**Desk companion robot: product brief**

**Who and why**
- For people who want a small, lively figure beside the keyboard: it sees, listens, speaks, shows a face and gestures.
- Sold to order by a one-person workshop, 25 a year. Customers open it, repair it and reprogram it.

**What it does**
- Turns its body at least 70° each way, and a quarter turn in 0.5 s.
- Raises each arm on its own, from hanging to 130° forward.
- Nods at least 15° up and down.
- The arms carry nothing.
- Connects by Wi-Fi.

**Size and mass**
- At rest, arms down: within 110 mm wide, 110 mm deep and 180 mm high.
- In motion: within a 140 mm circle.
- No more than 350 g.

**Power**
- Charges and runs from 5 V USB-C. The inlet must accept plug grips up to 12.35 x 6.5 mm.
- 1.5 hours of normal use off the cable.

**Handling**
- A palm leaning on the head: 50 N downward.
- Knocks of 15 N on head or arms while the base is held.
- Stands by itself through every gesture.

**Safety and environment**
- Dry rooms, 15 to 30 °C.
- A blocked joint stops pushing within 2 s.
- Watches its own inside temperature and humidity, and stops moving if either is too high.
- One switch turns it off.

**Service**
- The battery can be changed with a screwdriver, without cutting or breaking anything.

**Cost**
- Materials and bought parts under 120 euros.

**The maker**
- Desktop 3D printing and light electronics work.
- No money for moulds or other tooling.
- One person assembles it with hand tools.

The designer's answer:

### What the brief asks of the structure

The gestures need little torque. An arm of 13.6 x 18 x 48 mm, solid in PLA, weighs at most 15 g with its centre 14 mm from the shoulder: 0.015 x 9.81 x 0.014 = 0.002 N m. Handling is the hard part. A 15 N knock at the middle of the head acts 112 mm above the waist bearing, so it tips the body with 1.7 N m. The bearings and the printed structure therefore need more thought than the motors.

### Four small servos

There are four axes: waist, two shoulders and nod. Standard-size hobby servos are about 43 mm from bottom to horn. Two of them back to back, plus the 24 mm by which the arms stand beyond the horns, fill the 110 mm width before any gap for wiring. Servos with a digital bus would report position, but four of them would take much of the 120 euros.

I use four 13 g metal-gear micro servos, rated 0.06 N m, 0.18 N m at stall and 600°/s unloaded. Back to back in the torso the two shoulder servos leave 10.6 mm between them, and the robot is 96.8 mm across the arms.

The waist is the hardest-worked axis. A quarter turn in 0.5 s needs 25 rad/s² and peaks at 360°/s. Taking 300 g, more than the part that turns, at a 35 mm radius, acceleration needs 0.3 x 0.035² x 25 = 0.009 N m. Friction at a 23 mm radius, with a coefficient of 0.3, adds 0.020 N m. Half the rating is left.

### A waist that the servo does not carry

Standing the torso on the servo's 4.8 mm spline is simplest, but 1.7 N m gives about 160 MPa there and loads a bush a few millimetres long. A slim ball bearing with a 40 mm bore is 7 mm thick, costs more and still needs retaining.

Instead, a 2 mm acetal ring, 52 mm across, is screwed under the frame's round foot. It runs in a groove between the base's roof and a keeper plate. The foot is 43 mm across and drops through a 44 mm opening; the ring is fitted from below and cannot come back up. It takes weight, lift, side load and tipping. Under 50 N its track sees about 0.06 MPa.

The ring has 0.4 mm of float and 0.4 mm of play across its diameter, which lets printed parts run free without fitting. The price is rock: 0.4 mm over 52 mm is about half a degree.

The waist servo hangs shaft down in the foot. Its horn floats in a slot of the keeper, and only two small ribs grip the tip, so the body's weight and tipping stay off the spline.

### The base is a stack

The heights add up from the floor: cover to 3.6 mm, adhesive strip 0.8, two pouch cells 10, swelling room 2, keeper 3.6, ring 2, float 0.4, roof 1.6. That makes 24 mm. At 94 mm diameter the base holds the cells on one side and the power board on the other, and the heavy cells lie low.

The two 1 Ah cells are in series. In parallel, the 3.5 A peak at 5.1 V would draw about 6 A from a nearly empty pack, more than two pairs of 2 A connector poles can pass. In series it is about 3 A.

### Shoulders and arms

Each horn keys into a printed hub, held by its centre screw, and the arm slips over the hub with one screw from behind. A separate shoulder bearing would add width and parts for an arm that carries nothing, so the servo's bush is the only bearing. A 15 N outward pull near the arm's tip puts 15 x 0.034 = 0.51 N m on it. That stays open until tested; if the bush gives, the frame must carry a bearing for the hub.

### A head that nods round its own servo

A pushrod from the torso would share the neck with the wires and add two joints with play. The nod servo sits in a yoke inside the head instead. Two 3 mm steel pins carry the head on bearings about 50 mm apart, one on each side of any load on the crown. The head, about 50 g, asks no more than 0.01 N m: even with its centre 20 mm from the axis it is 0.05 x 9.81 x 0.02 = 0.010 N m.

With 50 N on the middle of the crown, each pin takes 25 N about 18 mm from the neck's post. The yoke's weaker arm, about 5.8 x 5.8 mm without its back wall, sees 25 x 18 / 32.5 = 14 MPa, and 22 MPa with the palm 15 mm off centre. PLA breaks near 50 MPa along its layers, so the neck is printed solid and lying down, with the layers running along post and yoke.

The slot under the head is 16 x 26 mm for a 14 x 13 mm neck. At 20° either way about 0.7 mm remains.

### Printing without tools

At 25 a year a mould for even one shell would cost more than the plastic in all of them. The plastic pieces made for the robot are filament-printed, except the ring, which is laser-cut from sheet. Walls are 1.8 mm, four beads. The base shell, torso shells, neck and its cover, head, arms and hubs are PLA. Frame, base cover and keeper are PETG, because boards that warm up are screwed to them or lie close.

Printing direction shapes the pieces. The base shell lies on its top, so the groove's roof is a clean top face. The torso shells lie on chest and back, and the head halves on their sides. Holes for pins, pegs and most screws are drilled after printing.

### Electronics and wires

The power board carries the inlet, fuse, charger, main switch and 5.1 V converter. The main board stands behind the chest with the controller module, servo driver, amplifier, climate sensor and current monitor. Both are four-layer FR4; beyond sockets, switch and controller module, their components are not in the model yet. Display, camera, loudspeaker, antenna and battery pack are bought.

Five wires cross the waist in a slack loop, tied on both sides. Eight display wires and three servo wires go down the neck's 10.8 x 10.4 mm channel. A loop above the nod servo takes up the nod. The leads to servos, display, loudspeaker, cells and power board end in plugs.

### Assembly and service

1. The waist servo goes into the frame, the base shell over the foot, then ring, horn and keeper from below.
2. Shoulder servos, main board and camera go into the open frame.
3. The neck follows with its servo, then the two head halves.
4. The neck cover, back shell, chest shell and arms close the body.
5. The base cover, carrying the power board and cells, goes on last.

For a new battery, three screws release the cover, and the pack unplugs. Foam tape would have to be levered off, and levering at a stuck pouch cell can pierce it and start a fire. A stretch-release strip, 15 x 40 mm, holds the pack instead. Its tab lies in a 17 mm gap in the cradle and stands 6 mm out of it. The cover's lip is 2.5 mm high and 18 mm from the strip, so the tab can be pulled at about 8° to the floor, nearly flat, as such a strip needs. Its hold and release are to be tested before any robot is sold.

### Check against the brief

- **Size at rest:** met; 96.8 x 94 mm of 110 x 110, and under 164 mm of 180 high at any nod.
- **Moving circle:** met; about 120 mm of 140 with the arms forward.
- **Mass:** about 350 g by estimate, right at the limit, so arms and base cover need a lighter filling; to be weighed.
- **Motion:** met; waist 80° each way for 70° asked, arms 150° forward for 130°, nod 20° each way for 15°. The arms use the servo's full 180°, with no spare travel.
- **Quarter turn in 0.5 s:** met by calculation; it needs 0.029 N m, and at 360°/s the servo still gives 0.18 x (1 - 360/600) = 0.07 N m.
- **50 N on the head:** neck (22 of 50 MPa) and track have margin, the nod drive has none: 4 mm off its axis a palm gives 50 x 0.004 = 0.20 N m, above stall. It needs a coupling that slips and a firm stop for the head; then the whole chain is to be tested.
- **15 N knocks:** to be tested. The shoulder bush, the single arm screw and the gears are the weak points: struck from the front, an arm's tip puts 0.51 N m on the shoulder's gears, nearly three times stall, and more on the waist's. Both drives must slip too.
- **Standing alone:** met; both arms forward and a bowed head shift the balance about 2 mm, against 29 mm to the tipping edge. With the centre of mass about 60 mm up, tipping lifts it about 6 mm and takes 0.35 x 9.81 x 6 mm = 21 mJ; head and arms at 600°/s hold under 5 mJ. A free robot still tips at about 0.7 N pushed at the head.
- **USB-C:** the plug's size is met, with an opening of 13.4 x 7.6 mm; charging and running from the cable are to be tested. The charger's pins and default settings must be confirmed before boards are ordered.
- **1.5 hours:** to be tested. About 6.3 Wh after losses allows 4.2 W, of which the logic takes up to 2.6 W.
- **Blocked joint:** to be tested; the controller is to cut the servos after 1 s over 0.6 A.
- **Climate watch:** the sensor and servo cut-off are planned, not yet modelled; limits to be set by test.
- **Off switch:** to be tested; it is to cut everything but the charger, through a transistor still to be drawn.
- **Wi-Fi:** controller and antenna are fitted; range to be tested.
- **Senses, face and voice:** camera, microphone, display and loudspeaker are in place, the amplifier is not yet modelled; to be tested.
- **Reprogramming:** two screws free the chest and bare the programming socket; to be tried.
- **Room use:** to be tested at 30 °C while charging.
- **Battery change:** to be tested; a screwdriver is enough, and the strip's tab is there to free the pack without levering, but its hold and release are not yet proven. The new pack needs a fresh strip.
- **Cost:** not costed; a priced parts list must show under 120 euros before release. Micro servos, printed pieces and the sheet ring in place of a ball bearing serve it.

The waist's lost motion, about 1° by estimate, is also to be tested. It suits gestures, not precise pointing.

design.py (build123d, millimetres) builds the pieces and their assembly, and ends with product, the parts list, where each made piece names the folder of its shop programs. Its other words: bodies: what moves as one, the first standing still; joins: how the copies of a body hold; joints: a tree, each at 0 in the pose drawn; flexible: thin and springy; cables: drawn only; order: each copy with the way it comes from, and how far; show: about six seconds of the product at work; in_place: wound, tied or threaded where it sits; yearly: how many are made in a year; spec: the ratings, loads, sizes and flows of such a product; drives: what moves each axis; tools: tool points with their payload. Part 1 of 2:

FILE: design.py
"""A printed desk companion: waist, two shoulders and a nodding head, each on a micro servo."""

import math

from build123d import *


CUT = Mode.SUBTRACT
STANDING = (Align.CENTER, Align.CENTER, Align.MIN)
HANGING = (Align.CENTER, Align.CENTER, Align.MAX)
SIDES = (1, -1)  # the robot's left is +x, its chest looks to -y
X, Y, Z = Vector(1, 0, 0), Vector(0, 1, 0), Vector(0, 0, 1)

# Printed work
WALL = 1.8  # four beads
RIB = 1.2  # lips and cradles
RUN_PLAY = 0.5  # a side, where printed faces pass each other
PLAY = 0.3  # a side, between printed faces at rest
PUSH_PLAY = 0.2  # a side, round hubs and the display
KEY_PLAY = 0.15  # a side, round horns and nuts
CRUSH_D, CRUSH = 2, 0.04  # ribs that grip a horn's tip, and how far each stands into it
LEAD_IN = 0.4
SEAM = 0.3  # broken edge where two shells meet

# Screws: 2 mm pan-head tapping screws in the plastic, ISO 7045 M2 in the servos' splines and in ISO 4032 nuts
SCREW_D, SHORTEST, SHORT, LONG, LONGEST = 2, 4, 6, 8, 12
PILOT_D, CLEAR_D, WIDE_D, SINK_D, SINK = 1.6, 2.3, 2.6, 4.4, 1.9
BOSS_D, NUT_FLATS, NUT_T = 6, 4, 1.6
FLAT_HEAD_D, COUNTERSINK_D = 4, 4.3  # countersunk screws of the thrust ring

# Cable ties, each round two layers of wires and the bar of a saddle
TIE_W, TIE_T, TIE_HEAD, BUNDLE_H = 2.5, 1, (3.6, 5, 4.7), 2
SADDLE_W, SADDLE_L, SADDLE_BAR, TUNNEL_L, TUNNEL_H = 5.4, 7, 1.6, 3.6, 2
SIGNAL_D, SERVO_WIRE_D, POWER_WIRE_D = 0.8, 1.1, 1.3  # 30 AWG silicone, the servos' own leads, 24 AWG silicone

# Micro servo, 13 g: z = 0 under its ears, the output along +z, the long end at -x
SERVO_L, SERVO_W, SERVO_UP, SERVO_DOWN, SERVO_AXIS = 22.8, 12.2, 6.8, 15.9, 6.1
SERVO_MID = SERVO_AXIS - SERVO_L / 2
EAR_SPAN, EAR_T, EAR_PITCH, EAR_HOLE = 32.3, 2.5, 27.8, 2
EAR_HOLES = (SERVO_MID - EAR_PITCH / 2, SERVO_MID + EAR_PITCH / 2)
COLLAR_D, COLLAR_TOP, GEAR_COVER_D, GEAR_COVER_X = 11.6, 10.8, 5.6, -6.6
SPLINE_D, SPLINE_TOP, SPLINE_TEETH, SPLINE_TAPPED = 4.8, 13.8, 21, 4
SERVO_LEAD_Z = 4 - SERVO_DOWN
WINDOW_L, WINDOW_W = SERVO_L + 0.5, SERVO_W + 0.5
SEAT_T, NOTCH_W, NOTCH_L, NUT_SEAT = 6, 5, 1.4, 3.8  # the plate under the ears, with the lead's notch
HORN_HUB_D, HORN_ROOT, HORN_TIP, HORN_REACH, HORN_T, HORN_TOP = 7.2, 5.3, 3.2, 18, 1.5, 15
HORN_WEB = 1.6  # printed floor between a horn and the head of its centre screw
HORN_SEAT = HORN_TOP + HORN_WEB

# Base: heights from the floor
BASE_D, BASE_TOP, BASE_TOP_R, BASE_LOW_R, BASE_WIDEST = 94, 24, 12, 7, 5.5
BASE_BOTTOM, BASE_SEAM = 0.8, 3.6
LIP_H, COVER_SINK = 2.5, 2
POST_RADIUS, POST_ANGLES, POST_FOOT = 40.5, (15, 120, 240), 4.6  # uneven, so that the cover fits one way only
FOOT_D, FOOT_H, FOOT_RADIUS, FOOT_COUNT = 8, 2.2, 36, 4
BASE_TIE = (-5.5, -33, 15.4)
CELL_L, CELL_W, CELL_T, CELL_BOARD, CELL_X = 52, 34, 5, 4, 17  # two 503450 pouches
CELL_ROOM, CRADLE_H, TAPE = 0.5, 4, (15, 40, 0.8)
TAPE_TAB_L, TAPE_TAB_T = 16, 0.4  # pulled to stretch the strip and free the cells
CELL_SWELL = 2  # free over the pack, twice what it swells in its life
FINGER_L, FINGER_W = 13, 9
USB_W, USB_H, USB_AXIS = 13.4, 7.6, 1.6  # passes the grip of a USB-C plug, 12.35 x 6.5
LAMP_AT, LAMP_HOLE = (-12, 9), 1.6  # charge lamp on the power board, and its window beside the inlet

# Waist bearing: a ring under the frame's foot, shut in a groove between the base's roof and the keeper
TABLE_D, RING_D, RING_BORE, RING_T = 43, 52, 28, 2
RING_PLAY, RING_FLOAT, RING_ROOF = 0.4, 0.4, 1.6  # across the rim; up and down; the base's roof over the rim
RING_Z = BASE_TOP - RING_ROOF - RING_FLOAT - RING_T
RING_SCREW_RADIUS, RING_SCREW_COUNT = 18.3, 4
RING_SCREWS = [place.position for place in PolarLocations(RING_SCREW_RADIUS, RING_SCREW_COUNT, 45).locations]
KEEPER_D, KEEPER_RELIEF, KEEPER_EAR = 58, 0.4, 1.6
KEEPER_RADIUS, KEEPER_ANGLES = 35, (60, 150, 210, 300)  # its screws, clear of the cells
KEEPER_HORN_PLAY = 0.4  # a side, more than the keeper can shift on its bosses
KEEPER_Z = BASE_SEAM + TAPE[2] + 2 * CELL_T + CELL_SWELL
WAY_RADIUS, WAY_W, WAY_L, WAY_SWING = 11.5, 6, 18, 60  # passes a five-pole plug, and ends short of the cells

# Torso: heights from the base's top
TORSO_W, TORSO_D, TORSO_H, TORSO_GAP = 68, 57, 68, 1
TORSO_R, TORSO_EDGE = 16, 12.5  # the four long corners; the edges of chest and back
TORSO_MID, TORSO_TOP = TORSO_GAP + TORSO_H / 2, TORSO_GAP + TORSO_H
SHOULDER_Z, CAMERA_Z, MIC_Z, GRILLE_Z = 53, 46, 25, 23
CAMERA_HOLE, MIC_HOLE = 8, 1.5
GRILLE_COLUMNS = (0, 4, 7.5, 10.5)  # to each side of the middle
GRILLE_ROWS = {9.2: (1, 1), 6.6: (1.4, 1.2, 1), 3.7: (2, 1.7, 1.4, 1), 0: (2.4, 2, 1.7, 1.2),
               -3.7: (2, 1.7, 1.4, 1), -6.6: (1.4, 1.2, 1)}  # height: hole of each column
HATCH_W, HATCH_D = 31, 14
HATCH_FLANGE = 1.5
SHELL_SCREW_Y, SHELL_SCREW_Z, SHELL_PAD = 4.5, 27, 3.5  # behind the arms
SPEAKER_D, SPEAKER_H, SPEAKER_RIM, SPEAKER_GASKET, SPEAKER_Y = 28, 5, 2, 0.6, 24.7
SPEAKER_TRAY, SPEAKER_FLOOR, SPEAKER_CUP = 2.6, 22, 13.5
SPEAKER_PADS = [(side * 1.4, -9, -3.9) for side in SIDES]
CAMERA_W, CAMERA_BODY, CAMERA_BARREL, LENS_D, CAMERA_L, CAMERA_Y = 8.5, 3, 7, 2.6, 6.8, -21
RIBBON_W, RIBBON_END_W, RIBBON_T, RIBBON_UP, RIBBON_IN, RIBBON_BOW = 6, 12.5, 0.2, 1.3, 3, 3.2
ANTENNA_L, ANTENNA_W, ANTENNA_T, ANTENNA_Z = 25, 9, 0.3, 35

# Frame: heights from the base's top
TABLE_BOTTOM = RING_Z + RING_T - BASE_TOP
WAIST_SERVO_Z = RING_Z - KEEPER_RELIEF - BASE_TOP - HORN_T + HORN_TOP
TABLE_TOP = WAIST_SERVO_Z - EAR_T
UPRIGHT_X, LEG_T, LEG_Y = 21.2, 3.2, (-11, 11)
UPRIGHT_Y, UPRIGHT_Z = (-23, 13.5), (44.2, 62)
BRIDGE_Y, BRIDGE_Z = (-1.5, 12), (59.8, 65.8)
OUTRIGGER_W = 15
LEAD_NOTCH = (3, 7)  # in the left leg, for the waist servo's lead
FRAME_TIE = (LEG_T - UPRIGHT_X + TUNNEL_H + SADDLE_BAR, 1, 10.5)
NECK_SCREW_X, NECK_SCREW_Z = 11, sum(BRIDGE_Z) / 2

# Neck and head: heights from the nod axis
NECK_W, NECK_D, NECK_SHOWS = 14, 13, 10
HEAD_W, HEAD_D, HEAD_H, HEAD_R = 60, 42, 60, 15
HEAD_TILT = 4
HEAD_UNDER = 16.5  # nod axis above the head's underside
HEAD_MID = HEAD_H / 2 - HEAD_UNDER
NOD_Z = TORSO_TOP + NECK_SHOWS + HEAD_UNDER  # above the base's top
NECK_FOOT = BRIDGE_Z[0] - NOD_Z
CHANNEL_W, CHANNEL_D, CHANNEL_TOP, NECK_TIE_Z = 10.8, 10.4, -13, NECK_FOOT + 4.6
CHEEK_X, CHEEK_TOP, YOKE_BOTTOM, YOKE_BACK, YOKE_CORNER = (17, 22.5), 5.5, -12.2, 9.4, (6, 3.4)
NOD_SERVO_X, NOD_HORN_LEAN, DRIVER_W, DRIVER_REACH = -0.6, 20, 8, (10, 20.5)
PIN_D, PIN_L, PIN_HOLE, PIN_BOSS_D = 3, 10, 3.1, 9  # ISO 2338 dowels in drilled holes
SLOT_W, SLOT_L = 16, 26
GLASS_D, GLASS_T, GLASS_SUNK, SCREEN_HOLE, BEVEL_D = 36, 2.8, 1.2, 36.8, 40
DISPLAY_D, DISPLAY_TAB_W, DISPLAY_TAB_L = 39, 20, 21
DISPLAY_Y = GLASS_SUNK + GLASS_T - HEAD_D / 2  # front of the display's board
DISPLAY_ROW = 8  # its socket, above the nod servo's swing
PAD_W, PAD_L, PAD_T, PAD_ROOM, PAD_X = 4, 12, 1.5, 1, 15  # foam behind the display, squeezed by a third
HEAD_SCREW_X, HEAD_SCREW_Z, HEAD_SCREW_Y = -4.3, -4.5, 18.5
TAB_Y, TAB_H = (11.8, 17), 7
PEG_D, PEG_HOLE, PEG_L, PEG_Y, PEG_Z = 3, 3.2, 5, 11, 38.5
HOOK_W, HOOK_T, HOOK_Z, HOOK_ROOT, HOOK_CATCH, HOOK_TIP = 13, 2, 40.2, 16, -3, -7  # snap hook under the crown
BARB_H, BARB_SLOPE = 0.8, 60

# Arms: from the shoulder axis, on the face toward the torso
ARM_T, ARM_D, ARM_L, ARM_R, ARM_ABOVE, ARM_GAP = 13.6, 18, 48, 4, 10, 0.8
ARM_X = TORSO_W / 2 + ARM_GAP
ARM_SCREW_X, ARM_SCREW_Z = 5.2, 5.2
HUB_W, HUB_T, HUB_ABOVE, HUB_BELOW = 10, 8.2, 7.4, 20.5

# Ranges; each horn goes on with its servo at mid-travel and its joint in the middle of its range, so an arm is 60 degrees forward
WAIST_RANGE, SHOULDER_RANGE, NOD_RANGE = [-80, 80], [-30, 150], [HEAD_TILT - 20, HEAD_TILT + 20]

# JST PH connectors
JST_PITCH, JST_END, JST_T, JST_DEPTH, JST_WALL, JST_HOLE = 2, 1.95, 4.5, 6, 0.6, 0.75
JST_MOUTH = 6.25  # pin row to mouth, side entry
JST_OFF_ROW = 0.55  # pin row to the middle of the body, top entry
JST_OUT = 2  # a plug stands this far out of its socket
JST_GRIP = 0.04

# Circuit boards, each about its own middle; sockets as (poles, x, y, turn)
BOARD_T, BOARD_HOLE, BOARD_BOSS_D = 1.6, 2.2, 5.2
MAIN_W, MAIN_H, MAIN_Y, MAIN_Z = 54, 33, -13.5, 27
MAIN_STEP = (23.3, 10.2)  # the left edge stands back below this corner, for the two plugs that come from the side
MAIN_HOLES = [(side * 18, y) for side in SIDES for y in (-12, 12)]
BACK_SOCKETS = {"left": (3, 10.5, 13.5, 0), "right": (3, -10.5, 13.5, 0), "nod": (3, 0, 13.5, 0),
                "power": (5, -9.9, 7.8, 0), "display": (8, 6.9, 7.8, 0)}  # in the frame's window above the waist servo
EDGE_SOCKETS = {"waist": (3, 17, -4.9, 90), "speaker": (2, 17, 5.9, 90)}  # on the front, side entry
MAIN_SOCKETS = BACK_SOCKETS | EDGE_SOCKETS
MODULE_L, MODULE_W, MODULE_Y, MODULE_LIFT, MODULE_T, MODULE_STACK = 21, 17.8, -4.5, 2.5, 1.2, 8.1
MODULE_PITCH, MODULE_ROWS, MODULE_HOLE = 2.54, 15.24, 1  # XIAO pin pattern
MODULE_PINS = [(side * (k - 3) * MODULE_PITCH, -side * MODULE_ROWS / 2) for side in SIDES for k in range(7)]
MIC_H, RIBBON_SOCKET_L, RIBBON_SOCKET_H = 1.1, 3.4, 1.2
POWER_X, POWER_Z, POWER_L, POWER_W, POWER_NOSE, POWER_CORNER = -29, 8.6, 30, 52, 12, 9
POWER_HOLES = [(x, side * y) for side in SIDES for x, y in ((-8.5, 10.5), (-2.5, 22.5))]
POWER_SOCKETS = {"cells": (6, 8.75, 17, 90), "out": (5, 8.75, -19, 90)}
SWITCH_L, SWITCH_W, SWITCH_H, SWITCH_LEVER, SWITCH_TRAVEL = 8.6, 4.4, 4.5, (2, 1.5, 2), 2
SWITCH_AT, SWITCH_PINS, SWITCH_LEGS = (8.5, 4), (-2, 0, 2), (-4.1, 4.1)  # under the power board
SWITCH_PIN_HOLE, SWITCH_LEG_HOLE = 0.9, 1.5


# Features

def about(middle, size):
    return middle - size / 2, middle + size / 2


def spokes(radius, angles):
    """Places round the z axis, each with its x pointing outward."""
    return [Rot(0, 0, angle) * Pos(radius, 0) for angle in angles]


def slab(xs, ys, zs, mode=Mode.ADD):
    """A block between two values on each axis."""
    with Locations(tuple(sum(span) / 2 for span in (xs, ys, zs))):
        Box(*(abs(b - a) for a, b in (xs, ys, zs)), mode=mode)


def rod(at, way, d, length, mode=Mode.ADD):
    with Locations(Plane(at, z_dir=way)):
        Cylinder(d / 2, length, align=STANDING, mode=mode)


def bore(at, way, d, depth, lead=LEAD_IN):
    """A hole with a lead-in at its mouth."""
    with Locations(Plane(at, z_dir=way)):
        Cylinder(d / 2, depth, align=STANDING, mode=CUT)
        Cone(d / 2 + lead, d / 2, lead, align=STANDING, mode=CUT)


def pilot(at, way, depth):
    bore(at, way, PILOT_D, depth, lead=0.3)


def counterbore(seat, way, depth, d=CLEAR_D):
    """Room for a screw's head behind its seat, and for its shank beyond."""
    rod(seat, way, d, depth, CUT)
    rod(seat, -way, SINK_D, 3 * SINK, CUT)


def pillow(width, depth, height, radius, mid, inset=0):
    """The rounded block of head and arm, or the room inside it."""
    with BuildPart() as block:
        with Locations((0, 0, mid)):
            Box(width - 2 * inset, depth - 2 * inset, height - 2 * inset)
        fillet(block.edges(), radius - inset)
    return block.part


def horn_outline(plane, grow=0):
    tip = HORN_REACH - HORN_TIP / 2
    with BuildSketch(plane) as outline:
        Circle(HORN_HUB_D / 2 + grow)
        Polygon((0, -HORN_ROOT / 2 - grow), (tip, -HORN_TIP / 2 - grow), (tip, HORN_TIP / 2 + grow), (0, HORN_ROOT / 2 + grow), align=None)
        with Locations((tip, 0)):
            Circle(HORN_TIP / 2 + grow)
    return outline.sketch


def horn_pocket(plane):
    """Keys a horn into the face at this plane; the centre screw comes from behind."""
    extrude(horn_outline(plane, KEY_PLAY), amount=-HORN_T, mode=CUT)
    bore(plane.origin, -plane.z_dir, HORN_HUB_D + 2 * KEY_PLAY, HORN_T)
    counterbore(plane.origin - plane.z_dir * (HORN_T + HORN_WEB), plane.z_dir, HORN_WEB)


def horn_slot(plane, depth, play=PLAY):
    """Two ribs grip the horn's tip and the rest floats, so the spline takes torque and no other load."""
    extrude(horn_outline(plane, play), amount=-depth, mode=CUT)
    with Locations(plane):
        with Locations(*[(HORN_REACH - HORN_TIP / 2, side * ((HORN_TIP + CRUSH_D) / 2 - CRUSH), -LEAD_IN) for side in SIDES]):
            Cylinder(CRUSH_D / 2, depth - LEAD_IN, align=HANGING)
            Cone(CRUSH_D / 2, CRUSH_D / 2 - LEAD_IN, LEAD_IN, align=STANDING)


def servo_window(plane, depth, ears):
    """For a servo whose ears lie on this plane, with pilot holes under those named."""
    with BuildSketch(plane) as window:
        with Locations((SERVO_MID, 0)):
            Rectangle(WINDOW_L, WINDOW_W)
    extrude(window.sketch, amount=-depth, mode=CUT)
    with BuildSketch(Plane(plane.from_local_coords((SERVO_MID, 0, 0)), x_dir=plane.y_dir, z_dir=plane.x_dir)) as mouth:
        Trapezoid(WINDOW_W + 2 * LEAD_IN, LEAD_IN, 45, align=(Align.CENTER, Align.MIN), rotation=180)
    extrude(mouth.sketch, amount=WINDOW_L / 2, both=True, mode=CUT)
    for x in ears:
        pilot(plane.from_local_coords((x, 0, 0)), -plane.z_dir, min(depth, LONG - 1))


def servo_seat(plane, depth):
    """For a servo that goes in bottom first: its lead needs a notch, so the ear at that end takes a bolt and nut."""
    far, near = EAR_HOLES
    servo_window(plane, depth, [far])
    with BuildSketch(plane) as notch:
        with Locations((SERVO_AXIS, 0)):
            Rectangle(NOTCH_L, NOTCH_W, align=(Align.MIN, Align.CENTER))
            SlotCenterPoint((0, 0), (near - SERVO_AXIS, 0), CLEAR_D)
    extrude(notch.sketch, amount=-SEAT_T, mode=CUT)
    with BuildSketch(plane.offset(-NUT_SEAT)) as trap:
        with Locations((near, 0)):
            RegularPolygon(NUT_FLATS / 2 + KEY_PLAY, 6, major_radius=False, rotation=30)
    extrude(trap.sketch, amount=NUT_SEAT - SEAT_T, mode=CUT)


def saddle(plane, height):
    """The wires lie along y on this plane; a cable tie goes round them through the tunnel."""
    with Locations(plane):
        Box(SADDLE_W, SADDLE_L, height, align=HANGING)
        with Locations((0, 0, -SADDLE_BAR)):
            Box(SADDLE_W, TUNNEL_L, TUNNEL_H, align=HANGING, mode=CUT)


# Base

BASE_SADDLE = Plane(BASE_TIE, x_dir=-X, z_dir=-Z)
POSTS, KEEPER_EARS = spokes(POST_RADIUS, POST_ANGLES), spokes(KEEPER_RADIUS, KEEPER_ANGLES)


def base_skin():
    with BuildPart() as skin:
        with Locations((0, 0, BASE_WIDEST - BASE_LOW_R)):
            Cylinder(BASE_D / 2, BASE_TOP - BASE_WIDEST + BASE_LOW_R, align=STANDING)
        fillet(skin.faces().sort_by(Axis.Z)[-1].edges(), BASE_TOP_R)
        fillet(skin.faces().sort_by(Axis.Z)[0].edges(), BASE_LOW_R)
        split(bisect_by=Plane.XY.offset(BASE_BOTTOM), keep=Keep.TOP)
    return skin.part


def make_base_shell():
    skin, inner = base_skin(), BASE_D / 2 - WALL
    with BuildPart() as room:
        Cylinder(inner, BASE_TOP - WALL, align=STANDING)
        fillet(room.faces().sort_by(Axis.Z)[-1].edges(), BASE_TOP_R - WALL)
    with BuildPart() as shell:
        add(skin)
        split(bisect_by=Plane.XY.offset(BASE_SEAM), keep=Keep.TOP)
        chamfer(shell.faces().sort_by(Axis.Z)[0].edges(), SEAM)
        add(room.part, mode=CUT)
        # posts for the cover, each with a web that keys the cover's lip
        with BuildSketch(Plane.XY.offset(POST_FOOT)):
            with Locations(*POSTS):
                Circle(BOSS_D / 2)
                Rectangle(BASE_D / 2 - POST_RADIUS, WALL, align=(Align.MIN, Align.CENTER))
        extrude(amount=BASE_TOP)
        with BuildSketch(Plane.XY.offset(BASE_SEAM + LIP_H + RUN_PLAY)):
            with Locations(*POSTS):
                Rectangle(BASE_D / 2 - POST_RADIUS, BOSS_D, align=(Align.MIN, Align.CENTER))
        extrude(amount=BASE_TOP)
        # land for the keeper, with ribs that carry the torso's weight to the wall
        with BuildSketch(Plane.XY.offset(RING_Z)):
            Circle(KEEPER_D / 2)
            with Locations(*spokes(0, POST_ANGLES + KEEPER_ANGLES)):
                Rectangle(BASE_D / 2, BOSS_D, align=(Align.MIN, Align.CENTER))
        extrude(amount=BASE_TOP - RING_Z)
        add(skin, mode=Mode.INTERSECT)
        for post in POSTS:
            pilot(post.position + Z * POST_FOOT, Z, LONG)
        # bosses that locate the keeper and take its screws
        for ear in KEEPER_EARS:
            foot = ear.position + Z * (KEEPER_Z + KEEPER_EAR)
            rod(foot, Z, BOSS_D, RING_Z - foot.Z)
            pilot(foot, Z, SHORT - KEEPER_EAR + 0.6)
        # groove for the thrust ring, whose rim the roof holds down, and the opening for the frame's foot
        bore((0, 0, RING_Z), Z, RING_D + RING_PLAY, RING_T + RING_FLOAT)
        bore((0, 0, BASE_TOP), -Z, TABLE_D + 2 * RUN_PLAY, WALL)
        saddle(BASE_SADDLE, BASE_TOP - RIB - BASE_TIE[2])
        # charging inlet and the charge lamp's window
        with BuildSketch(Plane.YZ.offset(-BASE_D / 2)):
            with Locations((0, POWER_Z + BOARD_T + USB_AXIS)):
                RectangleRounded(USB_W, USB_H, 2)
            with Locations((LAMP_AT[1], POWER_Z + BOARD_T + LAMP_HOLE / 2)):
                Circle(LAMP_HOLE / 2)
        extrude(amount=2 * WALL, mode=CUT)
    return shell.part


def make_base_cover():
    skin, lip = base_skin(), BASE_D / 2 - WALL - PLAY
    with BuildPart() as cover:
        add(skin)
        split(bisect_by=Plane.XY.offset(BASE_SEAM), keep=Keep.BOTTOM)
        chamfer(cover.faces().sort_by(Axis.Z)[-1].edges(), SEAM)
        # lip, notched for the shell's webs
        rod((0, 0, BASE_SEAM), Z, 2 * lip, LIP_H)
        chamfer(cover.faces().sort_by(Axis.Z)[-1].edges(), LEAD_IN)
        rod((0, 0, BASE_SEAM), Z, 2 * (lip - RIB), LIP_H, CUT)
        with Locations((0, 0, BASE_SEAM)):
            with Locations(*spokes(lip, POST_ANGLES)):
                Box(4 * RIB, WALL + 2 * PLAY, LIP_H, align=STANDING, mode=CUT)
        for post in POSTS:
            rod(post.position + Z * BASE_SEAM, Z, BOSS_D, POST_FOOT - BASE_SEAM)
            counterbore(post.position + Z * (BASE_BOTTOM + COVER_SINK), Z, SINK)
        # cradle for the cells, with a gap for the tab of their strip
        with BuildSketch(Plane.XY.offset(BASE_SEAM)):
            with Locations((CELL_X, 0)):
                RectangleRounded(CELL_W + 2 * (CELL_ROOM + RIB), CELL_L + 2 * (CELL_ROOM + RIB), 2)
                Rectangle(CELL_W + 2 * CELL_ROOM, CELL_L + 2 * CELL_ROOM, mode=CUT)
            with Locations((CELL_X, CELL_L / 2)):
                Rectangle(CELL_W / 2, 6 * RIB, mode=CUT)
        extrude(amount=CRADLE_H)
        # guard that keeps the swinging power wires and the keeper's screw off the cells
        side, end, high = CELL_X - CELL_W / 2 - CELL_ROOM, CELL_L / 2 + CELL_ROOM, (BASE_SEAM, KEEPER_Z - LEAD_IN)
        slab((side - WALL, side), (-end, end), high)
        slab((side - WALL, CELL_X + BOSS_D), (-end - RIB, -end), high)
        chamfer(cover.faces().sort_by(Axis.Z)[-1].edges(), SEAM)
        # pillars for the power board
        for x, y in POWER_HOLES:
            rod((POWER_X + x, y, BASE_SEAM), Z, BOARD_BOSS_D, POWER_Z - BASE_SEAM)
            pilot((POWER_X + x, y, POWER_Z), -Z, SHORT - 0.5)
        # slot for the main switch, flared for a fingertip, and recesses for the feet
        with BuildSketch(Plane.XY.offset(BASE_BOTTOM)):
            with Locations((POWER_X + SWITCH_AT[0], SWITCH_AT[1])):
                RectangleRounded(FINGER_L, FINGER_W, 4)
        extrude(amount=BASE_SEAM - BASE_BOTTOM, taper=45, mode=CUT)
        for foot in PolarLocations(FOOT_RADIUS, FOOT_COUNT, 45).locations:
            bore(foot.position + Z * BASE_BOTTOM, Z, FOOT_D + 2 * PLAY, FOOT_H - BASE_BOTTOM)
    return cover.part


def make_thrust_ring():
    """Acetal ring, screwed under the frame's foot: its underside carries the torso, its top holds it down, its rim centres it"""
    with BuildPart() as ring:
        with BuildSketch():
            Circle(RING_D / 2)
            Circle(RING_BORE / 2, mode=CUT)
        extrude(amount=RING_T)
        for at in RING_SCREWS:
            bore(at, Z, CLEAR_D, RING_T, lead=(COUNTERSINK_D - CLEAR_D) / 2)
    return ring.part


def make_waist_keeper():
    """Screwed under the base's roof: it shuts the ring's groove, holds the waist horn and covers all that turns"""
    floor = RING_Z - KEEPER_RELIEF
    with BuildPart() as keeper:
        with BuildSketch(Plane.XY.offset(KEEPER_Z)):
            Circle(KEEPER_D / 2)
            with Locations(*spokes(KEEPER_RADIUS - BOSS_D, KEEPER_ANGLES)):
                SlotCenterToCenter(2 * BOSS_D, BOSS_D + 2 * (PLAY + WALL))
        extrude(amount=RING_Z - KEEPER_Z)
        # sockets for the base's bosses, and ISO 273 coarse holes: both leave room for two prints that shrink differently
        for ear in KEEPER_EARS:
            bore(ear.position + Z * RING_Z, -Z, BOSS_D + 2 * PLAY, RING_Z - KEEPER_Z - KEEPER_EAR)
            rod(ear.position + Z * KEEPER_Z, Z, WIDE_D, KEEPER_EAR, CUT)
        # the ring runs only on the track outside this relief, so its screws pass clear
        rod((0, 0, RING_Z), -Z, TABLE_D - 2 * RIB, KEEPER_RELIEF, CUT)
        horn_slot(Plane.XY.offset(floor), HORN_T + PLAY, KEEPER_HORN_PLAY)
        rod((0, 0, KEEPER_Z), Z, SINK_D + 2 * RUN_PLAY, floor - KEEPER_Z, CUT)
        # the power wires swing in this arc
        with BuildSketch(Plane.XY.offset(floor)):
            with BuildLine():
                arc = CenterArc((0, 0), WAY_RADIUS, 180 - WAY_SWING, 2 * WAY_SWING)
            SlotArc(arc, WAY_W)
        extrude(amount=KEEPER_Z - floor, mode=CUT)
        chamfer(keeper.edges(Select.LAST).filter_by(GeomType.CIRCLE), LEAD_IN)
    return keeper.part


# Torso

FRAME_SADDLE = Plane(FRAME_TIE, x_dir=Y, z_dir=X)


def shoulder_plane(side):
    return Plane((side * UPRIGHT_X, 0, SHOULDER_Z), x_dir=Y, z_dir=side * X)


def make_frame():
    """Round foot, two uprights, neck bridge and camera bar in one print"""
    inner, pad = UPRIGHT_X - SEAT_T, TORSO_W / 2 - SHELL_PAD
    with BuildPart() as frame:
        # foot, lightened to each side of the waist servo
        rod((0, 0, TABLE_BOTTOM), Z, TABLE_D, TABLE_TOP - TABLE_BOTTOM)
        chamfer(frame.faces().sort_by(Axis.Z)[0].edges(), LEAD_IN)
        with BuildSketch(Plane.XY.offset(TABLE_TOP)):
            Circle(TABLE_D / 2 - WALL)
            Rectangle(2 * (UPRIGHT_X - LEG_T), TABLE_D, mode=Mode.INTERSECT)
            Rectangle(WINDOW_W + 2 * WALL, TABLE_D, mode=CUT)
            with Locations(*RING_SCREWS):
                Circle(BOSS_D / 2, mode=CUT)
        extrude(amount=TABLE_BOTTOM + WALL - TABLE_TOP, mode=CUT)
        for at in RING_SCREWS:
            pilot(at + Z * TABLE_BOTTOM, Z, LONG - 1)
        servo_window(Plane((0, 0, TABLE_TOP), x_dir=-Y, z_dir=Z), TABLE_TOP - TABLE_BOTTOM, EAR_HOLES)
        # way for the power wires
        with BuildSketch(Plane.XY.offset(TABLE_BOTTOM)):
            with Locations((-WAY_RADIUS, 0)):
                RectangleRounded(WAY_W, WAY_L, 1)
        extrude(amount=WALL, mode=CUT)
        chamfer(frame.faces().sort_by(Axis.Z)[0].edges().filter_by_position(Axis.X, *about(-WAY_RADIUS, WAY_W + PLAY))
                .filter_by_position(Axis.Y, *about(0, WAY_L + PLAY)), LEAD_IN)
        for side in SIDES:
            # leg, widening into the upright, with the outrigger that the shells are screwed to
            leg, low, high = UPRIGHT_X - LEG_T, *about(SHELL_SCREW_Z, BOSS_D - 1)
            with BuildSketch(Plane.XZ.offset(-LEG_Y[0])):
                Polygon(*[(side * x, z) for x, z in ((leg, TABLE_TOP), (UPRIGHT_X, TABLE_TOP), (UPRIGHT_X, UPRIGHT_Z[0]),
                                                     (inner, UPRIGHT_Z[0]), (leg, UPRIGHT_Z[0] - 2 * (leg - inner)))][::side], align=None)
            extrude(amount=LEG_Y[1] - LEG_Y[0], dir=Y)
            with BuildSketch(Plane.XZ):
                Polygon(*[(side * x, z) for x, z in ((UPRIGHT_X, low - pad + UPRIGHT_X), (pad, low), (pad, high), (UPRIGHT_X, high))][::side], align=None)
            extrude(amount=OUTRIGGER_W / 2, both=True)
            for y in SIDES:
                pilot((side * pad, y * SHELL_SCREW_Y, SHELL_SCREW_Z), -side * X, SHORT)
            slab((side * inner, side * UPRIGHT_X), UPRIGHT_Y, UPRIGHT_Z)
        slab(about(0, 2 * UPRIGHT_X), BRIDGE_Y, BRIDGE_Z)
        chamfer(frame.edges().filter_by(Axis.Y).group_by(Axis.Z)[-1], 2)
        chamfer(frame.faces().sort_by(Axis.Y)[:2].edges().filter_by(Axis.X).group_by(Axis.Z)[-1], 3)
        for side in SIDES:
            servo_seat(shoulder_plane(side), SEAT_T)
        saddle(FRAME_SADDLE, SADDLE_BAR + TUNNEL_H)
        slab((UPRIGHT_X - LEG_T, UPRIGHT_X), (LEG_Y[0], LEG_Y[0] + LEAD_NOTCH[0]), about(MAIN_Z + EDGE_SOCKETS["waist"][2], LEAD_NOTCH[1]), CUT)
        # keyway and screws for the neck
        slab(about(0, NECK_W + 2 * PLAY), (BRIDGE_Y[0], NECK_D / 2 + PLAY), BRIDGE_Z, CUT)
        chamfer(frame.edges().filter_by(Axis.Z).filter_by_position(Axis.Y, *about(BRIDGE_Y[0], 0.1))
                .filter_by_position(Axis.X, -NECK_W, NECK_W).filter_by_position(Axis.Z, *BRIDGE_Z), LEAD_IN)
        for side in SIDES:
            pilot((side * NECK_SCREW_X, BRIDGE_Y[0], NECK_SCREW_Z), Y, LONG)
        # camera bar; its pocket is open below for the ribbon
        slab(about(0, 2 * inner), (UPRIGHT_Y[0], CAMERA_Y + 2.5), (UPRIGHT_Z[0], CAMERA_Z + CAMERA_W / 2 + 2))
        slab(about(0, CAMERA_W + 2 * PLAY), (UPRIGHT_Y[0], CAMERA_Y), about(CAMERA_Z, CAMERA_W + 2 * PLAY), CUT)
        # bosses for the main board
        for x, y in MAIN_HOLES:
            rod((x, MAIN_Y, MAIN_Z + y), Y, BOARD_BOSS_D, LONG)
            pilot((x, MAIN_Y, MAIN_Z + y), Y, SHORT)
    return frame.part


def torso_skin(inset=0):
    with BuildPart() as skin:
        with BuildSketch(Plane.XZ):
            with Locations((0, TORSO_MID)):
                RectangleRounded(TORSO_W - 2 * inset, TORSO_H - 2 * inset, TORSO_R - inset)
        extrude(amount=TORSO_D / 2 - inset, both=True)
        fillet(skin.faces().filter_by(Axis.Y).edges(), TORSO_EDGE - inset)
    return skin.part


def torso_half(way):
    """The shell toward way * y, with its two screw pads."""
    skin, room = torso_skin(), torso_skin(WALL)
    with BuildPart() as half:
        add(skin)
        add(room, mode=CUT)
        slab(about(0, TORSO_W), (0, way * TORSO_D), about(TORSO_MID, TORSO_H), Mode.INTERSECT)
        pad, edge = TORSO_W / 2 - SHELL_PAD, SHELL_SCREW_Y + BOSS_D / 2 + 1
        for side in SIDES:
            with BuildSketch(Plane.XY.offset(SHELL_SCREW_Z)):
                Polygon(*[(side * x, way * y) for x, y in ((pad + LEAD_IN, 0), (TORSO_W / 2 - RIB, 0), (TORSO_W / 2 - RIB, edge + 3),
                                                           (pad, edge), (pad, LEAD_IN))], align=None)
            extrude(amount=BOSS_D / 2 + 1, both=True)
            counterbore(Vector(side * (TORSO_W / 2 - SINK), way * SHELL_SCREW_Y, SHELL_SCREW_Z), -side * X, SHELL_PAD, WIDE_D)
        # openings for the servos' collars and the frame's foot
        rod((-TORSO_W / 2, 0, SHOULDER_Z), X, COLLAR_D + 2 * RUN_PLAY, TORSO_W, CUT)
        rod((0, 0, 0), Z, TABLE_D + 2 * PLAY, TABLE_TOP, CUT)
    return half.part


def make_torso_front():
    half, face = torso_half(-1), -TORSO_D / 2
    with BuildPart() as lip:  # enters the rear shell
        with BuildSketch(Plane.XZ) as outline:
            with Locations((0, TORSO_MID)):
                RectangleRounded(TORSO_W - 2 * (WALL + PLAY), TORSO_H - 2 * (WALL + PLAY), TORSO_R - WALL - PLAY)
        extrude(amount=-LIP_H)
        chamfer(lip.faces().sort_by(Axis.Y)[-1].edges(), LEAD_IN)
        with BuildSketch(Plane.XZ):
            add(outline.sketch_local)
            offset(amount=2 * PLAY)
        extrude(amount=2 * LIP_H)
        with BuildSketch(Plane.XZ.offset(-LIP_H)):
            add(outline.sketch_local)
            offset(amount=-RIB)
        extrude(amount=2 * LIP_H, mode=CUT)
        with BuildSketch(Plane.XZ.offset(LIP_H)):
            add(outline.sketch_local)
            offset(amount=-RIB)
        extrude(amount=LIP_H, taper=-35, mode=CUT)
        for width, height, z in ((TABLE_D + 4, 2 * TORSO_H, TORSO_MID), (TORSO_W, BOSS_D + 4, SHELL_SCREW_Z), (TORSO_W, SERVO_W + 4, SHOULDER_Z)):
            slab(about(0, width), about(0, TORSO_D), about(z, height), CUT)
    with BuildPart() as front:
        add(half)
        add(lip.part)
        slab(about(0, NECK_W + 2 * PLAY), (-NECK_D / 2 - PLAY, 0), about(TORSO_TOP, 4 * WALL), CUT)
        reach = UPRIGHT_X + COLLAR_TOP + RUN_PLAY  # room for the shoulder servos' gear covers
        rod((-reach, GEAR_COVER_X, SHOULDER_Z), X, GEAR_COVER_D + 2 * RUN_PLAY, 2 * reach, CUT)
        bore((0, face + WALL, CAMERA_Z), -Y, CAMERA_HOLE, WALL)
        # sound duct from the pinhole to the microphone
        mic = MAIN_Y - BOARD_T - MODULE_STACK - MIC_H - RUN_PLAY
        rod((0, face, MIC_Z), Y, MIC_HOLE + 2 * RIB, mic - face)
        rod((0, face, MIC_Z), Y, MIC_HOLE, mic - face, CUT)
    return front.part


def make_torso_rear():
    half, skin, face = torso_half(1), torso_skin(RIB), TORSO_D / 2
    with BuildPart() as seat:  # for the speaker's rim
        rod((0, SPEAKER_Y - RIB, GRILLE_Z), Y, SPEAKER_D + 2 * (PLAY + RIB), face - SPEAKER_Y)
        add(skin, mode=Mode.INTERSECT)
    with BuildPart() as rear:
        add(half)
        add(seat.part)
        bore((0, SPEAKER_Y - RIB, GRILLE_Z), Y, SPEAKER_D + 2 * PLAY, RIB, lead=0.3)
        rod((0, SPEAKER_Y, GRILLE_Z), Y, SPEAKER_D - 2 * SPEAKER_RIM, 1.5, CUT)
        with BuildSketch(Plane.XZ.offset(-face)):
            for z, holes in GRILLE_ROWS.items():
                for x, d in zip(GRILLE_COLUMNS, holes):
                    with Locations(*{(side * x, GRILLE_Z + z) for side in SIDES}):
                        Circle(d / 2)
        extrude(amount=face - SPEAKER_Y, mode=CUT)
        slab(about(0, HATCH_W + 2 * PLAY), (0, HATCH_D + PLAY), about(TORSO_TOP, 4 * WALL), CUT)
    return rear.part


def make_neck_cover():
    """The flush plate behind the neck; z = 0 is the torso's top."""
    with BuildPart() as cover:
        slab(about(0, HATCH_W), (PLAY, HATCH_D), (-WALL - PLAY, 0))
        chamfer(cover.faces().sort_by(Axis.Z)[-1].edges(), SEAM)
        # the flange lies on the frame's bridge, under the rear shell's roof
        slab(about(0, HATCH_W + 2 * HATCH_FLANGE), (PLAY, HATCH_D + HATCH_FLANGE), (BRIDGE_Z[1] - TORSO_TOP, -WALL - PLAY))
        slab(about(0, NECK_W + 2 * PLAY), (0, NECK_D / 2 + PLAY), (-3 * WALL, 0), CUT)
    return cover.part


# Neck and head

NOD_PLANE = Plane((NOD_SERVO_X, 0, 0), x_dir=-Z, z_dir=X)
NECK_SADDLE = Plane((0, -CHANNEL_D / 2, NECK_TIE_Z), x_dir=X, z_dir=Y)


def make_neck():
    inner, outer = CHEEK_X
    upper, lower = (-x for x in EAR_HOLES)
    bay_back, bay_floor = SERVO_W / 2 + PLAY, -SERVO_AXIS - PLAY
    posts, under_ear = (NOD_SERVO_X - SEAT_T, NOD_SERVO_X), -SERVO_MID - EAR_SPAN / 2 - PLAY
    with BuildPart() as neck:
        # yoke: a cheek for a pivot pin at each side of the head, and the servo's bay between them
        with BuildSketch(Plane.YZ) as cheek:
            Polygon((-NECK_D / 2, YOKE_BOTTOM), (NECK_D / 2, YOKE_BOTTOM), (YOKE_BACK, bay_floor), (YOKE_BACK, CHEEK_TOP), (-NECK_D / 2, CHEEK_TOP), align=None)
            chamfer(cheek.vertices().group_by(Axis.Y)[-1], 2)
        extrude(amount=outer, both=True)
        with BuildSketch(Plane.XZ):
            for side in SIDES:
                Polygon(*[(side * x, z) for x, z in ((outer - YOKE_CORNER[0], YOKE_BOTTOM), (outer, YOKE_BOTTOM),
                                                     (outer, YOKE_BOTTOM + YOKE_CORNER[1]))][::side], align=None)
        extrude(amount=YOKE_BACK, both=True, mode=CUT)
        slab((-inner, inner), (-NECK_D, bay_back), (bay_floor, CHEEK_TOP), CUT)
        for side in SIDES:
            bore((side * outer, 0, 0), -side * X, PIN_HOLE, outer - inner, lead=0.3)
        # post, with lugs for the frame's bridge
        slab(about(0, NECK_W), about(0, NECK_D), (NECK_FOOT, YOKE_BOTTOM))
        slab(about(0, 2 * NECK_SCREW_X + BOSS_D), (-NECK_D / 2, BRIDGE_Y[0]), (NECK_FOOT, BRIDGE_Z[1] - NOD_Z))
        for side in SIDES:
            rod((side * NECK_SCREW_X, -NECK_D / 2, NECK_SCREW_Z - NOD_Z), Y, CLEAR_D, NECK_D, CUT)
        # wire channel, which the display's plug passes end first, and the slots for the tie
        slab(about(0, CHANNEL_W), about(0, CHANNEL_D), (NECK_FOOT, bay_floor), CUT)
        chamfer(neck.faces().sort_by(Axis.Z)[0].inner_wires()[0].edges(), LEAD_IN)
        with Locations(NECK_SADDLE):
            with GridLocations(SADDLE_W + TUNNEL_H, 0, 2, 1):
                Box(TUNNEL_H, TUNNEL_L, NECK_D, align=HANGING, mode=CUT)
        # the channel's mouth is open to the front, where the leads are laid in; room for the lower ear and its driver
        slab((NOD_SERVO_X + SERVO_LEAD_Z - SINK_D / 2, CHANNEL_W / 2), (-NECK_D, SINK_D / 2), (CHANNEL_TOP, bay_floor), CUT)
        chamfer(neck.edges().filter_by(Axis.X).filter_by_position(Axis.Z, *about(CHANNEL_TOP, 0.1))
                .filter_by_position(Axis.Y, *about(-CHANNEL_D / 2, 0.1)), LEAD_IN)
        slab((NOD_SERVO_X, CHANNEL_W / 2), (0, bay_back), (under_ear, bay_floor), CUT)
        slab((0, outer), about(0, SINK_D), (YOKE_BOTTOM, bay_floor), CUT)
        # posts for the servo's ears, the upper one on a gable of the yoke's back
        slab(posts, (under_ear - lower, bay_back), (under_ear, bay_floor))
        top = upper + BOSS_D / 2
        with BuildSketch(Plane.XZ.offset(-bay_back)):
            Polygon((-inner, 0), (inner + sum(posts), 0), (posts[1], top), (posts[0], top), align=None)
        extrude(amount=bay_back - YOKE_BACK)
        slab(posts, (-BOSS_D / 2, bay_back), (-SERVO_MID + WINDOW_L / 2, top))
        chamfer(neck.faces().sort_by(Axis.Z)[-1].edges().sort_by(Axis.Y)[0], 1.5)
        for z in (upper, lower):
            pilot((NOD_SERVO_X, 0, z), -X, SEAT_T)
    return neck.part


def display_outline(plane, grow=0):
    with BuildSketch(plane) as outline:
        Circle(DISPLAY_D / 2 + grow)
        Rectangle(DISPLAY_TAB_W + 2 * grow, DISPLAY_TAB_L + grow, align=(Align.CENTER, Align.MAX))
    return outline.sketch


def head_skin(inset=0):
    return pillow(HEAD_W, HEAD_D, HEAD_H, HEAD_R, HEAD_MID, inset)


def head_half(side, fittings):
    """The half toward side * x, with those fittings of its own that stand on its walls."""
    skin, room, within, face = head_skin(), head_skin(WALL), head_skin(WALL / 2), -HEAD_D / 2
    back, boss = DISPLAY_Y + BOARD_T, CHEEK_X[1] + PUSH_PLAY
    with BuildPart() as inside:
        # seat for the display, open at the top for its plug
        slab(about(0, HEAD_W), (face, back + WALL), about(HEAD_MID, HEAD_H))
        rod((0, face, HEAD_MID), Y, SCREEN_HOLE, HEAD_D, CUT)
        slab(about(0, DISPLAY_TAB_W), (back, 0), (HEAD_MID, HEAD_MID + DISPLAY_D / 2), CUT)
        # shelf behind the display's foam pad, with a ramp that squeezes it
        with BuildSketch(Plane.XY.offset(HEAD_MID)):
            shelf, start = back + PAD_ROOM, PAD_X - PAD_W / 2
            Polygon(*[(side * x, y) for x, y in ((start - 2, shelf + 1), (start, shelf), (HEAD_W / 2, shelf),
                                                 (HEAD_W / 2, shelf + WALL), (start - 2, shelf + WALL))][::side], align=None)
        extrude(amount=PAD_L / 2 + 1, both=True)
        # bosses for the pivot pin and the pegs
        rod((side * boss, 0, 0), side * X, PIN_BOSS_D, HEAD_W / 2)
        for y in SIDES:
            rod((0, y * PEG_Y, PEG_Z), side * X, PEG_D + 2 * WALL, HEAD_W / 2)
        add(fittings)
        add(within, mode=Mode.INTERSECT)
    with BuildPart() as half:
        add(skin)
        split(bisect_by=Plane.YZ, keep=Keep.TOP if side > 0 else Keep.BOTTOM)
        chamfer(half.faces().sort_by(Axis.X)[0 if side > 0 else -1].edges(), SEAM)
        add(room, mode=CUT)
        add(inside.part)
        split(bisect_by=Plane.YZ, keep=Keep.TOP if side > 0 else Keep.BOTTOM)
        # bevelled screen opening, and the groove against whose front the pads press the display's board
        rod((0, face, HEAD_MID), Y, SCREEN_HOLE, back + RUN_PLAY - face, CUT)
        with Locations(Plane((0, face, HEAD_MID), z_dir=Y)):
            Cone(BEVEL_D / 2, SCREEN_HOLE / 2, GLASS_SUNK + PUSH_PLAY, align=STANDING, mode=CUT)
        extrude(display_outline(Plane((0, DISPLAY_Y, HEAD_MID), x_dir=X, z_dir=-Y), PUSH_PLAY), amount=-BOARD_T - RUN_PLAY, mode=CUT)
        bore((side * boss, 0, 0), side * X, PIN_HOLE, HEAD_W / 2 - WALL - boss, lead=0.3)
        # the neck swings in this slot
        slab(about(0, SLOT_W), about(0, SLOT_L), (-HEAD_UNDER, YOKE_BOTTOM), CUT)
    return half.part


def catch_x(z):
    """Where the hook's barb and the ridge in the other half meet, at this height."""
    return HOOK_CATCH - (z - HOOK_Z) / math.tan(math.radians(BARB_SLOPE))


def make_head_left():
    tab, barb = about(HEAD_SCREW_Z, TAB_H), HOOK_Z + BARB_H
    driver = Plane((NOD_SERVO_X + HORN_TOP - HORN_T - RUN_PLAY, 0, 0), x_dir=Z.rotate(Axis.X, NOD_HORN_LEAN), z_dir=-X)
    with BuildPart() as fittings:  # the bar that the nod horn drives, and the roots of screw tab and hook
        with Locations(driver):
            slab(DRIVER_REACH, about(0, DRIVER_W), (-HEAD_W / 2, 0))
        horn_slot(driver, HORN_T + 2 * RUN_PLAY)
        slab((0, BOSS_D), (TAB_Y[0], HEAD_D / 2), tab)
        slab((HOOK_ROOT, HEAD_W / 2), about(0, HOOK_W), (HOOK_Z - HOOK_T, HEAD_H))
    half = head_half(1, fittings.part)
    with BuildPart() as head:
        add(half)
        # the rear screw enters this tab
        slab((HEAD_SCREW_X - BOSS_D / 2, 0), TAB_Y, tab)
        chamfer(head.faces().sort_by(Axis.X)[0].edges(), LEAD_IN)
        pilot((HEAD_SCREW_X, TAB_Y[1], HEAD_SCREW_Z), -Y, TAB_Y[1] - TAB_Y[0])
        for y in SIDES:
            rod((0, y * PEG_Y, PEG_Z), -X, PEG_D, PEG_L)
        chamfer(head.edges().filter_by(GeomType.CIRCLE).filter_by_position(Axis.X, *about(-PEG_L, 0.1)).filter_by_position(Axis.Z, HEAD_MID, HEAD_H), LEAD_IN)
        # hook that keeps the crown shut; it goes on with some 5 N and comes off with 20
        with BuildSketch(Plane.XZ):
            Polygon((HOOK_ROOT, HOOK_Z - HOOK_T), (HOOK_ROOT, HOOK_Z), (HOOK_CATCH, HOOK_Z), (catch_x(barb), barb), (catch_x(barb) - BARB_H, barb),
                    (HOOK_TIP, HOOK_Z - LEAD_IN), (HOOK_TIP, HOOK_Z - HOOK_T), align=None)
        extrude(amount=HOOK_W / 2, both=True)
    return head.part


def make_head_right():
    low, high = HOOK_Z + PUSH_PLAY, HEAD_H - HEAD_UNDER
    with BuildPart() as fittings:  # pad under the rear screw, and the ridge that the hook catches
        slab((2 * HEAD_SCREW_X, 0), (TAB_Y[1], HEAD_D / 2), about(HEAD_SCREW_Z, TAB_H + 1))
        with BuildSketch(Plane.XZ):
            Polygon((catch_x(low), low), (-LEAD_IN, low), (0, low + LEAD_IN), (0, high), (catch_x(high), high), align=None)
        extrude(amount=HOOK_W / 2, both=True)
    half = head_half(-1, fittings.part)
    with BuildPart() as head:
        add(half)
        counterbore(Vector(HEAD_SCREW_X, HEAD_SCREW_Y, HEAD_SCREW_Z), -Y, WALL)
        for y in SIDES:
            bore((0, y * PEG_Y, PEG_Z), -X, PEG_HOLE, PEG_L + 1.5, lead=0.3)
    return head.part


# Arms

def hub_outline(plane, grow=0):
    with BuildSketch(plane) as outline:
        with Locations(((HUB_BELOW - HUB_ABOVE) / 2, 0)):
            RectangleRounded(HUB_ABOVE + HUB_BELOW + 2 * grow, HUB_W + 2 * grow, 2 + grow)
    return outline.sketch


def make_arm_hub():
    """Between horn and arm: z runs out along the shoulder axis, x down the arm"""
    with BuildPart() as hub:
        extrude(hub_outline(Plane.XY), amount=HUB_T)
        chamfer(hub.faces().filter_by(Axis.Z).edges(), LEAD_IN)
        horn_pocket(Plane((0, 0, HORN_TOP - HORN_T + UPRIGHT_X - ARM_X), x_dir=X, z_dir=-Z))
        for side in SIDES:
            pilot((-ARM_SCREW_Z, side * HUB_W / 2, ARM_SCREW_X), -side * Y, HUB_W / 2)
    return hub.part


def make_left_arm():
    skin = pillow(ARM_T, ARM_D, ARM_L, ARM_R, ARM_ABOVE - ARM_L / 2)
    with BuildPart() as arm:
        with Locations((ARM_T / 2, 0, 0)):
            add(skin)
        # the screw draws the hub against the pocket's rear wall
        extrude(hub_outline(Plane((0, -PUSH_PLAY, 0), x_dir=-Z, z_dir=X), PUSH_PLAY), amount=HUB_T, mode=CUT)
        counterbore(Vector(ARM_SCREW_X, ARM_D / 2 - SINK, ARM_SCREW_Z), -Y, ARM_D / 2 - SINK, WIDE_D)
    return arm.part


def make_right_arm():
    left = make_left_arm()
    with BuildPart() as arm:
        add(left)
        mirror(about=Plane.YZ, mode=Mode.REPLACE)
    return arm.part


# Circuit boards, bare

def pole_xs(poles):
    return [(k - (poles - 1) / 2) * JST_PITCH for k in range(poles)]


def socket_pins(socket):
    poles, x, y, turn = socket
    return [(x + u * math.cos(math.radians(turn)), y + u * math.sin(math.radians(turn))) for u in pole_xs(poles)]


def board_holes(mounts, sockets):
    holes = [(at, BOARD_HOLE) for at in mounts]
    return holes + [(at, JST_HOLE) for socket in sockets.values() for at in socket_pins(socket)]


MAIN_OUTLINE = [(-MAIN_W / 2, -MAIN_H / 2), (MAIN_STEP[0], -MAIN_H / 2), (MAIN_STEP[0], MAIN_STEP[1] - 1), (MAIN_STEP[0] + 1, MAIN_STEP[1]),
                (MAIN_W / 2, MAIN_STEP[1]), (MAIN_W / 2, MAIN_H / 2), (-MAIN_W / 2, MAIN_H / 2)]

POWER_OUTLINE = [(x, side * y) for side in SIDES for x, y in
                 ((POWER_L / 2, POWER_W / 2), (POWER_CORNER - POWER_L / 2, POWER_W / 2), (-POWER_L / 2, POWER_NOSE / 2))[::side]]


def bare_board(outline, holes):
    with BuildPart() as board:
        with BuildSketch():
            Polygon(*outline, align=None)
            for at, d in holes:
                with Locations(at):
                    Circle(d / 2, mode=CUT)
        extrude(amount=BOARD_T)
    return board.part


def make_main_board():
    return bare_board(MAIN_OUTLINE, board_holes(MAIN_HOLES, MAIN_SOCKETS) + [((x, MODULE_Y + y), MODULE_HOLE) for x, y in MODULE_PINS])


def make_power_board():
    x, y = SWITCH_AT
    switch = [((x + u, y), SWITCH_PIN_HOLE) for u in SWITCH_PINS] + [((x + u, y), SWITCH_LEG_HOLE) for u in SWITCH_LEGS]
    return bare_board(POWER_OUTLINE, board_holes(POWER_HOLES, POWER_SOCKETS) + switch)


# Bought parts

def make_servo_case():
    with BuildPart() as case:
        slab(about(SERVO_MID, SERVO_L), about(0, SERVO_W), (-SERVO_DOWN, SERVO_UP))
        fillet(case.edges().filter_by(Axis.Z), 0.6)
        for z in (3.6, -10.2):  # seams between lid, middle and floor
            with BuildSketch(Plane.XY.offset(z)):
                with Locations((SERVO_MID, 0)):
                    Rectangle(SERVO_L + 1, SERVO_W + 1)
                    Rectangle(SERVO_L - 0.5, SERVO_W - 0.5, mode=CUT)
            extrude(amount=0.25, mode=CUT)
        with BuildSketch():
            with Locations((SERVO_MID, 0)):
                RectangleRounded(EAR_SPAN, SERVO_W, 1)
            with Locations(*[(x, 0) for x in EAR_HOLES]):
                Circle(EAR_HOLE / 2, mode=CUT)
        extrude(amount=EAR_T)
        rod((0, 0, SERVO_UP), Z, COLLAR_D, COLLAR_TOP - SERVO_UP)
        rod((GEAR_COVER_X, 0, SERVO_UP), Z, GEAR_COVER_D, COLLAR_TOP - SERVO_UP)
        rod((0, 0, COLLAR_TOP), -Z, SPLINE_D + 0.1, 2, CUT)
    return case.part


def make_servo_output():
    with BuildPart() as output:
        rod((0, 0, SPLINE_TOP), -Z, SPLINE_D, SPLINE_TOP - COLLAR_TOP + 2)
        with Locations((0, 0, SPLINE_TOP)):
            with PolarLocations(SPLINE_D / 2, SPLINE_TEETH):
                Box(0.5, 0.3, 2.6, align=HANGING, mode=CUT)
        rod((0, 0, SPLINE_TOP), -Z, SCREW_D, SPLINE_TAPPED, CUT)
    return output.part


def make_servo_horn():
    with BuildPart() as horn:
        extrude(horn_outline(Plane.XY.offset(HORN_TOP)), amount=-HORN_T)
        rod((0, 0, HORN_TOP), -Z, HORN_HUB_D, HORN_TOP - COLLAR_TOP - 0.5)
        rod((0, 0, SPLINE_TOP), -Z, SPLINE_D, SPLINE_TOP - COLLAR_TOP, CUT)
        with Locations((0, 0, SPLINE_TOP)):
            with PolarLocations(SPLINE_D / 2, SPLINE_TEETH):
                Box(0.4, 0.28, 2.4, align=HANGING)
        rod((0, 0, HORN_TOP), -Z, CLEAR_D, HORN_T, CUT)
        for x in (8.5, 11, 13.5, 16):
            rod((x, 0, HORN_TOP), -Z, 1, HORN_T, CUT)
    return horn.part


def plug_size(poles):
    """Width, thickness and depth of what enters the socket."""
    return (poles - 1) * JST_PITCH + 2 * (JST_END - JST_WALL), JST_T - 2 * JST_WALL, JST_DEPTH - 2 * JST_WALL


def mouth(side_entry):
    """The middle of a socket's mouth, seen from the middle of its pin row."""
    if side_entry:
        return Plane((0, -JST_MOUTH, JST_T / 2), x_dir=X, z_dir=-Y)
    return Plane((0, -JST_OFF_ROW, JST_DEPTH), x_dir=X, z_dir=Z)


def socket_body(poles, side_entry):
    """A shrouded header with its keyway."""
    width, thick, depth = plug_size(poles)
    with Locations(mouth(side_entry)):
        Box(width + 2 * JST_WALL, JST_T, JST_MOUTH + 1.3 if side_entry else JST_DEPTH, align=HANGING)
        Box(width, thick, depth, align=HANGING, mode=CUT)
        with Locations((0, thick / 2, 0)):
            Box(width - 2.8, 2 * JST_WALL, depth - 1, align=HANGING, mode=CUT)


def make_socket(poles, side_entry=False):
    with BuildPart() as socket:
        socket_body(poles, side_entry)
        with Locations(*[(x, 0, 0) for x in pole_xs(poles)]):
            Box(0.5, 0.5, BOARD_T + 1.4, align=HANGING)
    return socket.part


def make_plug(poles):
    """A crimp housing with its key; z = 0 is the socket's mouth."""
    width, thick, depth = plug_size(poles)
    with BuildPart() as plug:
        Box(width + JST_GRIP, thick, depth, align=HANGING)
        with Locations((0, thick / 2, 0)):
            Box(width - 3, 1, depth - 1.2, align=HANGING)
        Box(width + 2 * JST_WALL, thick + 1, JST_OUT, align=STANDING)
    return plug.part


def make_display_glass():
    """z = 0 is the front of the display's board."""
    with BuildPart() as glass:
        Cylinder(GLASS_D / 2, GLASS_T, align=STANDING)
        chamfer(glass.faces().sort_by(Axis.Z)[-1].edges(), 0.2)
    return glass.part


DISPLAY_SOCKET = Pos(0, DISPLAY_ROW, -BOARD_T) * Rot(180, 0, 0)


def make_display_board():
    with BuildPart() as socket:
        socket_body(8, True)
    with BuildPart() as board:
        extrude(display_outline(Plane.XY), amount=-BOARD_T)
        with Locations(DISPLAY_SOCKET):
            add(socket.part)
    return board.part


def make_display_pad():
    with BuildPart() as pad:
        Box(PAD_W, PAD_L, PAD_T, align=HANGING)
    return pad.part


def make_camera_body():
    """z = 0 is its adhesive back."""
    with BuildPart() as camera:
        Box(CAMERA_W, CAMERA_W, CAMERA_BODY, align=STANDING)
        Cylinder(CAMERA_BARREL / 2, CAMERA_L, align=STANDING)
        chamfer(camera.faces().sort_by(Axis.Z)[-1].edges(), LEAD_IN)
        rod((0, 0, CAMERA_L), -Z, LENS_D, 1, CUT)
    return camera.part


def make_camera_lens():
    with BuildPart() as lens:
        rod((0, 0, CAMERA_L - 1), Z, LENS_D, 0.9)
        fillet(lens.faces().sort_by(Axis.Z)[-1].edges(), 0.5)
    return lens.part


def make_camera_ribbon():
    """It leaves the camera downward, bows back for slack, and ends in the controller's socket."""
    start, socket = -CAMERA_W / 2, MAIN_Z + MODULE_Y + MODULE_W / 2 - CAMERA_Z
    slot = CAMERA_Y - MAIN_Y + BOARD_T + MODULE_STACK + RIBBON_SOCKET_H / 2
    with BuildPart() as ribbon:
        with BuildSketch(Plane.YZ):
            with BuildLine():
                FilletPolyline((start, RIBBON_UP), (start - 1.2, RIBBON_UP), (start - 4.5, RIBBON_UP - RIBBON_BOW),
                               (socket + 1.5, slot), (socket - RIBBON_IN, slot), radius=1.5)
                offset(amount=RIBBON_T, side=Side.LEFT)
            make_face()
        extrude(amount=RIBBON_END_W / 2, both=True)
        with BuildSketch():
            half = [(RIBBON_W / 2, start), (RIBBON_W / 2, socket + 3), (RIBBON_END_W / 2, socket + 1), (RIBBON_END_W / 2, socket - RIBBON_IN)]
            Polygon(*[(-x, y) for x, y in half], *half[::-1], align=None)
        extrude(amount=CAMERA_L, both=True, mode=Mode.INTERSECT)
    return ribbon.part
